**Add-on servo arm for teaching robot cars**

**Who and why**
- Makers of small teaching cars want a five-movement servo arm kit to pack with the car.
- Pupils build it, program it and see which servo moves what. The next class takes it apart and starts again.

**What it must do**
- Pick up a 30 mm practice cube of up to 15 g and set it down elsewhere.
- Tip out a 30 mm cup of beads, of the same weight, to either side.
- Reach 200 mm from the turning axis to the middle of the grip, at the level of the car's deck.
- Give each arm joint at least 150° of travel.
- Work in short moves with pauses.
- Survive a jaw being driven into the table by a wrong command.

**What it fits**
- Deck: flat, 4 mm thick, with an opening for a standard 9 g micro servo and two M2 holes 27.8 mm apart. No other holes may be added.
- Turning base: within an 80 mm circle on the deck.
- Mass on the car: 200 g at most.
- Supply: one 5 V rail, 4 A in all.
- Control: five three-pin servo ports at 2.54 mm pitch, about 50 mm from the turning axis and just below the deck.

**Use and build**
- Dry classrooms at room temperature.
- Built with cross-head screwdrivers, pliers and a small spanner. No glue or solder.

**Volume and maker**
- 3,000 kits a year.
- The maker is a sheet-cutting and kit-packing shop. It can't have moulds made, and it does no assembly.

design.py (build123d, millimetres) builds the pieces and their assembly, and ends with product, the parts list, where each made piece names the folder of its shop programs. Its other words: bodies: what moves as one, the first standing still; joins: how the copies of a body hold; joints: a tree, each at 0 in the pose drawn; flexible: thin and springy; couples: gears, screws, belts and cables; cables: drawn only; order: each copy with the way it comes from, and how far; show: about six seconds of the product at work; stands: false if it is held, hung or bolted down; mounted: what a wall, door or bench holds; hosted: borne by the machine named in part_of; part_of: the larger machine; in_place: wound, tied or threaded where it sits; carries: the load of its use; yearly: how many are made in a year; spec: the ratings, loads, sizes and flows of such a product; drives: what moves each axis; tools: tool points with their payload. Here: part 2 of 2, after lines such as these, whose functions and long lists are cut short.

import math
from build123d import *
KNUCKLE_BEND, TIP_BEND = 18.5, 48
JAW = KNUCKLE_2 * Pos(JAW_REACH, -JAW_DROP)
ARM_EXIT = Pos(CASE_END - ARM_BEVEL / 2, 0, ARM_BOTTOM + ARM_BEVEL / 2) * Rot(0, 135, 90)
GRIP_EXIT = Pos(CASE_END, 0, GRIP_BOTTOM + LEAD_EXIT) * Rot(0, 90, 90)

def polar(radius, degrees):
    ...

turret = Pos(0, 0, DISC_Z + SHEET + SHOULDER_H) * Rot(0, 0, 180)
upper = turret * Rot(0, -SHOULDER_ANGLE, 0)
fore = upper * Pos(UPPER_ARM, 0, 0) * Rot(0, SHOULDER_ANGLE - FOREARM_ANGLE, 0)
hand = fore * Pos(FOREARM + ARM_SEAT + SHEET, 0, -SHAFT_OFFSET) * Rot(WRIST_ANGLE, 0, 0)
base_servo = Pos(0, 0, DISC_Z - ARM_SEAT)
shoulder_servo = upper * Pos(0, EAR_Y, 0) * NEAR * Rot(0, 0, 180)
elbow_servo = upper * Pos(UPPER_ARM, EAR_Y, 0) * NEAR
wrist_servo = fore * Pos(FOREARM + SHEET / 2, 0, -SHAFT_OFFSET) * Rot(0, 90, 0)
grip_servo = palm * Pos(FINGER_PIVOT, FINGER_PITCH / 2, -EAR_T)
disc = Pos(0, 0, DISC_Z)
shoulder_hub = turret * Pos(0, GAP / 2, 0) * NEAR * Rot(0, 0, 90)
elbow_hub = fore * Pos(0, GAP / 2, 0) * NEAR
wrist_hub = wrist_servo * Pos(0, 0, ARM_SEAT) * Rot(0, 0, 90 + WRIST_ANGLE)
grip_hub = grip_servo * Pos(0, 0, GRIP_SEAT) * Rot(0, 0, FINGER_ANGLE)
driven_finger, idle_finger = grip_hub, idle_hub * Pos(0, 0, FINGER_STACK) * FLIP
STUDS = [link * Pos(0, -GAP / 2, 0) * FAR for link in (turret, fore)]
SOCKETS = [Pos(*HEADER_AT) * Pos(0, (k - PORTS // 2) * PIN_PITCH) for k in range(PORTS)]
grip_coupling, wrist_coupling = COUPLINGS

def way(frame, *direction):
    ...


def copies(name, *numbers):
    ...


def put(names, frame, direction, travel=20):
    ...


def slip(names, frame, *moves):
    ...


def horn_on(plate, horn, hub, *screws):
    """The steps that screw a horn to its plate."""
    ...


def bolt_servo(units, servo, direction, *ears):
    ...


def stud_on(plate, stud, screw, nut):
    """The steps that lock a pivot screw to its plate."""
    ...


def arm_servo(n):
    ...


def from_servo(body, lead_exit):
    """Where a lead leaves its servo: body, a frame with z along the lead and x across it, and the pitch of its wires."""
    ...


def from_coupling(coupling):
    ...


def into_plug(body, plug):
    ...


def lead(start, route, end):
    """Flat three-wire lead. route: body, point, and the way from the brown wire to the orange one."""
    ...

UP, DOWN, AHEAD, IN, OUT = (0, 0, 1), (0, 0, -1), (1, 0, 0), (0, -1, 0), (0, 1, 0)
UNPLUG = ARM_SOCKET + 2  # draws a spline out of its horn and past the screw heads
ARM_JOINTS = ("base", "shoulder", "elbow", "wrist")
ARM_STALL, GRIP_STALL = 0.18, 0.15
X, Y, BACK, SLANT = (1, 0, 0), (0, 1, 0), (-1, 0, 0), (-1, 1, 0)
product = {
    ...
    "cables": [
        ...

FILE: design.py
        *lead(from_servo("hand", grip_servo * GRIP_EXIT), [
            ("hand", (-104, -9, 27.5), Y), ("forearm", (-91, -10, 23.5), (0, 1, 0.1)), ("forearm", (-76, -8, 20.5), (0, 1, 0.1)),
            ("forearm", (-57, -7, 21.5), (0, 1, 0.3)), ("forearm", (-41, -6, 29.5), (0, 1, 0.3)), ("forearm", (-30, -5, 43.5), (-0.2, 1, 0.1)),
            ("forearm", (-26, -4, 60.5), (-0.2, 1, 0)), ("forearm", (-28, -3, 75.5), (-0.2, 1, 0)), ("forearm", (-33.5, -2, 92.5), (-0.3, 1, 0)),
            ("forearm", (-37, -1, 105.5), (-0.4, 1, 0)), ("upper arm", (-47, 6, 118), (-1, 1, -1)), ("upper arm", (-50.5, 12.5, 126), SLANT),
            ("upper arm", (-50, 15, 134), (-1, 0.6, 0)), ("upper arm", (-46.5, 14.5, 141.5), Y), ("upper arm", (-40, 12, 143), Y),
            ("upper arm", (-32.5, 6.5, 136.5), Y), ("upper arm", (-28.5, 0.5, 129), Y), ("upper arm", (-29.8, -1.8, 120.5), Y)], into_plug("upper arm", grip_coupling)),
        *lead(from_coupling(grip_coupling), [
            ("upper arm", (-7.5, -2, 91), Y), ("upper arm", (-1, -1, 88.5), Y), ("upper arm", (7, 3, 81.5), (-0.3, 1, 0)),
            ("car", (28, 28.5, 64), SLANT), ("car", (44, 50.5, 46.5), SLANT), ("car", (47.5, 56.5, 35), SLANT), ("car", (45.5, 51, 29.5), SLANT),
            ("car", (42.5, 42.5, 35), (-1, 0.5, 0)), ("car", (40, 33, 36), BACK)], into_plug("car", SOCKETS[2])),
        *lead(from_servo("forearm", wrist_servo * ARM_EXIT), [
            ("forearm", (-64.5, 1, 87), Y), ("forearm", (-67, 4, 94.5), (-0.6, 1, -0.3)),
            ("forearm", (-72.5, 9, 108.5), (-1, 0.5, 0)), ("forearm", (-71.5, 14, 120.5), (-1, 0.3, 0)), ("forearm", (-67, 20.5, 126.5), (-1, 0.5, 1)),
            ("forearm", (-60, 27.5, 127.5), (0, 0.3, 1)), ("forearm", (-52, 34, 126), (0, 0, 1)), ("upper arm", (-40, 36, 127), (0, 0, 1)),
            ("upper arm", (-26, 30, 130), (-0.3, 0, 1)), ("upper arm", (-22.5, 17, 132), (-0.3, 0.5, 1)), ("upper arm", (-24.5, 3.5, 130.5), (0, 1, 0.8)),
            ("upper arm", (-27.5, -1.5, 123), Y)], into_plug("upper arm", wrist_coupling)),
        *lead(from_coupling(wrist_coupling), [
            ("upper arm", (-4.5, -1, 92), (-0.3, 1, 0)), ("upper arm", (-2, 6, 91.5), (-1, 0.3, 0)), ("upper arm", (-6, 12.5, 89.5), (-1, 0, 0.5)),
            ("upper arm", (-8, 14.5, 82.5), (-1, 0.3, 0)), ("upper arm", (-1, 14, 74), (-0.5, 1, -0.5)),
            ("turntable", (11, 15, 66), Y), ("car", (31, 36, 55), SLANT), ("car", (37, 49, 50), BACK), ("car", (37.5, 55, 42.5), BACK),
            ("car", (37, 48, 37), BACK), ("car", (36.5, 37, 36.5), BACK)], into_plug("car", SOCKETS[3])),
        *lead(from_servo("car", base_servo * ARM_EXIT), [
            ("car", (11, 2.5, 1), (-0.7, 1, 0)), ("car", (15, 15, 6), BACK), ("car", (24, 34, 14.5), BACK), ("car", (34, 47, 20.5), (-1, 0.3, 0)),
            ("car", (37, 48, 30.5), BACK), ("car", (37, 40, 33.5), BACK)], into_plug("car", SOCKETS[4])),
    ],
    # Centre each servo before its horn goes on. The acrylic bears 0.1 N m on an M3 screw and 0.04 on an M2.
    # A socket won't go beside a servo's case: flat pliers hold each ear nut by its flats while its screw is turned.
    # The wrist servo's plug and lead go through its window first; the other leads are laid as their servos go in.
    # The finger's nut is set by hand and needs no spanner: a driver holds the screw while the locknut is drawn tight under the palm.
    "order": [
        {"put": arm_servo(1)}, put(copies("Deck screw", 1, 2), disc, DOWN, 12), put(copies("Ear nut", 9, 10), disc, UP),
        {"group": "driven upright", "steps": horn_on("Driven upright-1", "Single horn-1", shoulder_hub, 3, 4)},
        {"group": "idle upright", "steps": stud_on("Idle upright-1", STUDS[0], "Pan screw-1", "Nut-10")},
        {"group": "turntable", "steps": [
            *horn_on("Turntable disc-1", "Double horn-1", disc, 1, 2), put(copies("Skid", 1, 2, 3, 4), disc, DOWN),
            put(["@driven upright"], disc, UP), put(["@idle upright"], disc, UP), put(["Nut-1"], turret, IN, 10), put(["Nut-2"], turret, OUT, 10),
            put(copies("Plate screw", 1, 2), disc, DOWN)]},
        put(["@turntable"], disc, UP), put(["Horn screw-1"], disc, UP),
        {"group": "upper arm", "steps": [
            {"put": ["Upper arm servo plate-1"]}, *bolt_servo(arm_servo(2), shoulder_servo, DOWN, 1, 2), *bolt_servo(arm_servo(3), elbow_servo, DOWN, 3, 4),
            put(["Standoff-1"], upper, IN), put(["Standoff screw-1"], upper, OUT)]},
        slip(["@upper arm"], upper, (0, -UNPLUG, 0), (50, 0, 0)), put(["Horn screw-2"], upper, OUT),
        {"group": "driven forearm", "steps": horn_on("Driven forearm plate-1", "Single horn-2", elbow_hub, 5, 6)},
        {"group": "idle forearm", "steps": stud_on("Idle forearm plate-1", STUDS[1], "Pan screw-2", "Nut-11")},
        {"group": "forearm", "steps": [
            {"put": ["Wrist servo plate-1"]}, *bolt_servo(arm_servo(4), wrist_servo, UP, 5, 6), put(copies("Nut", 3, 4), fore, AHEAD),
            put(["@driven forearm"], fore, OUT), put(["Plate screw-3"], fore, OUT), put(["@idle forearm"], fore, IN), put(["Plate screw-4"], fore, IN)]},
        slip(["@forearm"], fore, (0, UNPLUG, 0), (40, 0, 0)), put(["Horn screw-3"], fore, OUT),
        put(["Upper arm plain plate-1"], upper, IN), put(["Standoff screw-2"], upper, IN), put(copies("Locknut", 1, 2), upper, IN),
        {"group": "horn plate", "steps": horn_on("Wrist horn plate-1", "Double horn-2", wrist_hub, 7, 8)},
        put(["@horn plate"], hand, AHEAD), put(["Horn screw-4"], hand, AHEAD), slip(["Nut-5"], hand, (15, 0, 0)),
        {"group": "palm", "steps": [{"put": ["Palm plate-1"]}, *bolt_servo(["Grip servo case-1", "Grip servo output-1"], grip_servo, DOWN, 7, 8)]},
        put(["@palm"], hand, UP, 45), put(["Plate screw-5"], hand, UP),
        {"group": "driven finger", "steps": [
            *horn_on("Driven finger plate-1", "Grip horn-1", grip_hub, 9, 10), put(copies("Short spacer", 1, 2), hand, UP),
            put(["Driven finger plate-2"], hand, UP), put(copies("Pan screw", 3, 4), hand, UP), put(copies("Nut", 6, 7), hand, DOWN),
            put(["Tip cap-1"], driven_finger * JAW, (*polar(1, -TIP_BEND / 2), 0))]},
        put(["@driven finger"], hand, UP), put(["Horn screw-5"], hand, UP),
        {"group": "idle finger", "steps": [
            {"put": ["Idle finger plate-1"]}, put(copies("Short spacer", 3, 4, 5), hand, UP), put(["Idle finger plate-2"], hand, UP),
            put(copies("Pan screw", 5, 6), hand, UP), put(copies("Nut", 8, 9), hand, DOWN),
            put(["Tip cap-2"], idle_finger * JAW, (*polar(1, -TIP_BEND / 2), 0)),
            put(["Finger pivot screw-1"], hand, UP, 30), put(["Long spacer-1"], hand, DOWN), put(["Nut-12"], hand, DOWN)]},
        put(["@idle finger"], hand, UP, 30), put(["Locknut-3"], hand, DOWN),
        {"group": "grip coupling", "steps": [{"put": ["Extension plug-1"]}, put(["Servo plug-6"], grip_coupling, UP)]},
        {"group": "wrist coupling", "steps": [{"put": ["Extension plug-2"]}, put(["Servo plug-7"], wrist_coupling, UP)]},
        put(["@grip coupling"], upper, UP), put(["@wrist coupling"], upper, UP), {"put": ["Cable tie-1"], "in_place": "tied"},
        put(["Servo header-1"], disc, AHEAD), *[put([plug], disc, UP) for plug in copies("Servo plug", 1, 2, 3, 4, 5)],
    ],
    "show": [
        {"move": {"grip": 25, "shoulder": 15, "elbow": 15}, "seconds": 0.8},
        {"move": {"base": -35, "shoulder": -15, "elbow": 22}, "seconds": 0.9},
        {"move": {"grip": -10}, "seconds": 0.5},
        {"move": {"shoulder": 40, "elbow": 40}, "seconds": 1},
        {"move": {"base": 60, "wrist": 90}, "seconds": 1.2},
        {"move": {"shoulder": -15, "elbow": 22, "wrist": 0}, "seconds": 1},
        {"move": {"grip": 25}, "seconds": 0.4},
        {"move": {"base": 0, "shoulder": 0, "elbow": 0, "grip": 0}, "seconds": 1}],
    "spec": {"grams": 160, "volts": 5, "watts": 20, "loads": [
        *[{"joint": joint, "newton_metres": ARM_STALL} for joint in ARM_JOINTS], {"joint": "grip", "newton_metres": GRIP_STALL},
        {"on": "Tip cap-1", "newtons": 3, "way": way(hand, *UP)}]},  # one finger driven into the floor: twice what the stalled elbow and the weight press
}
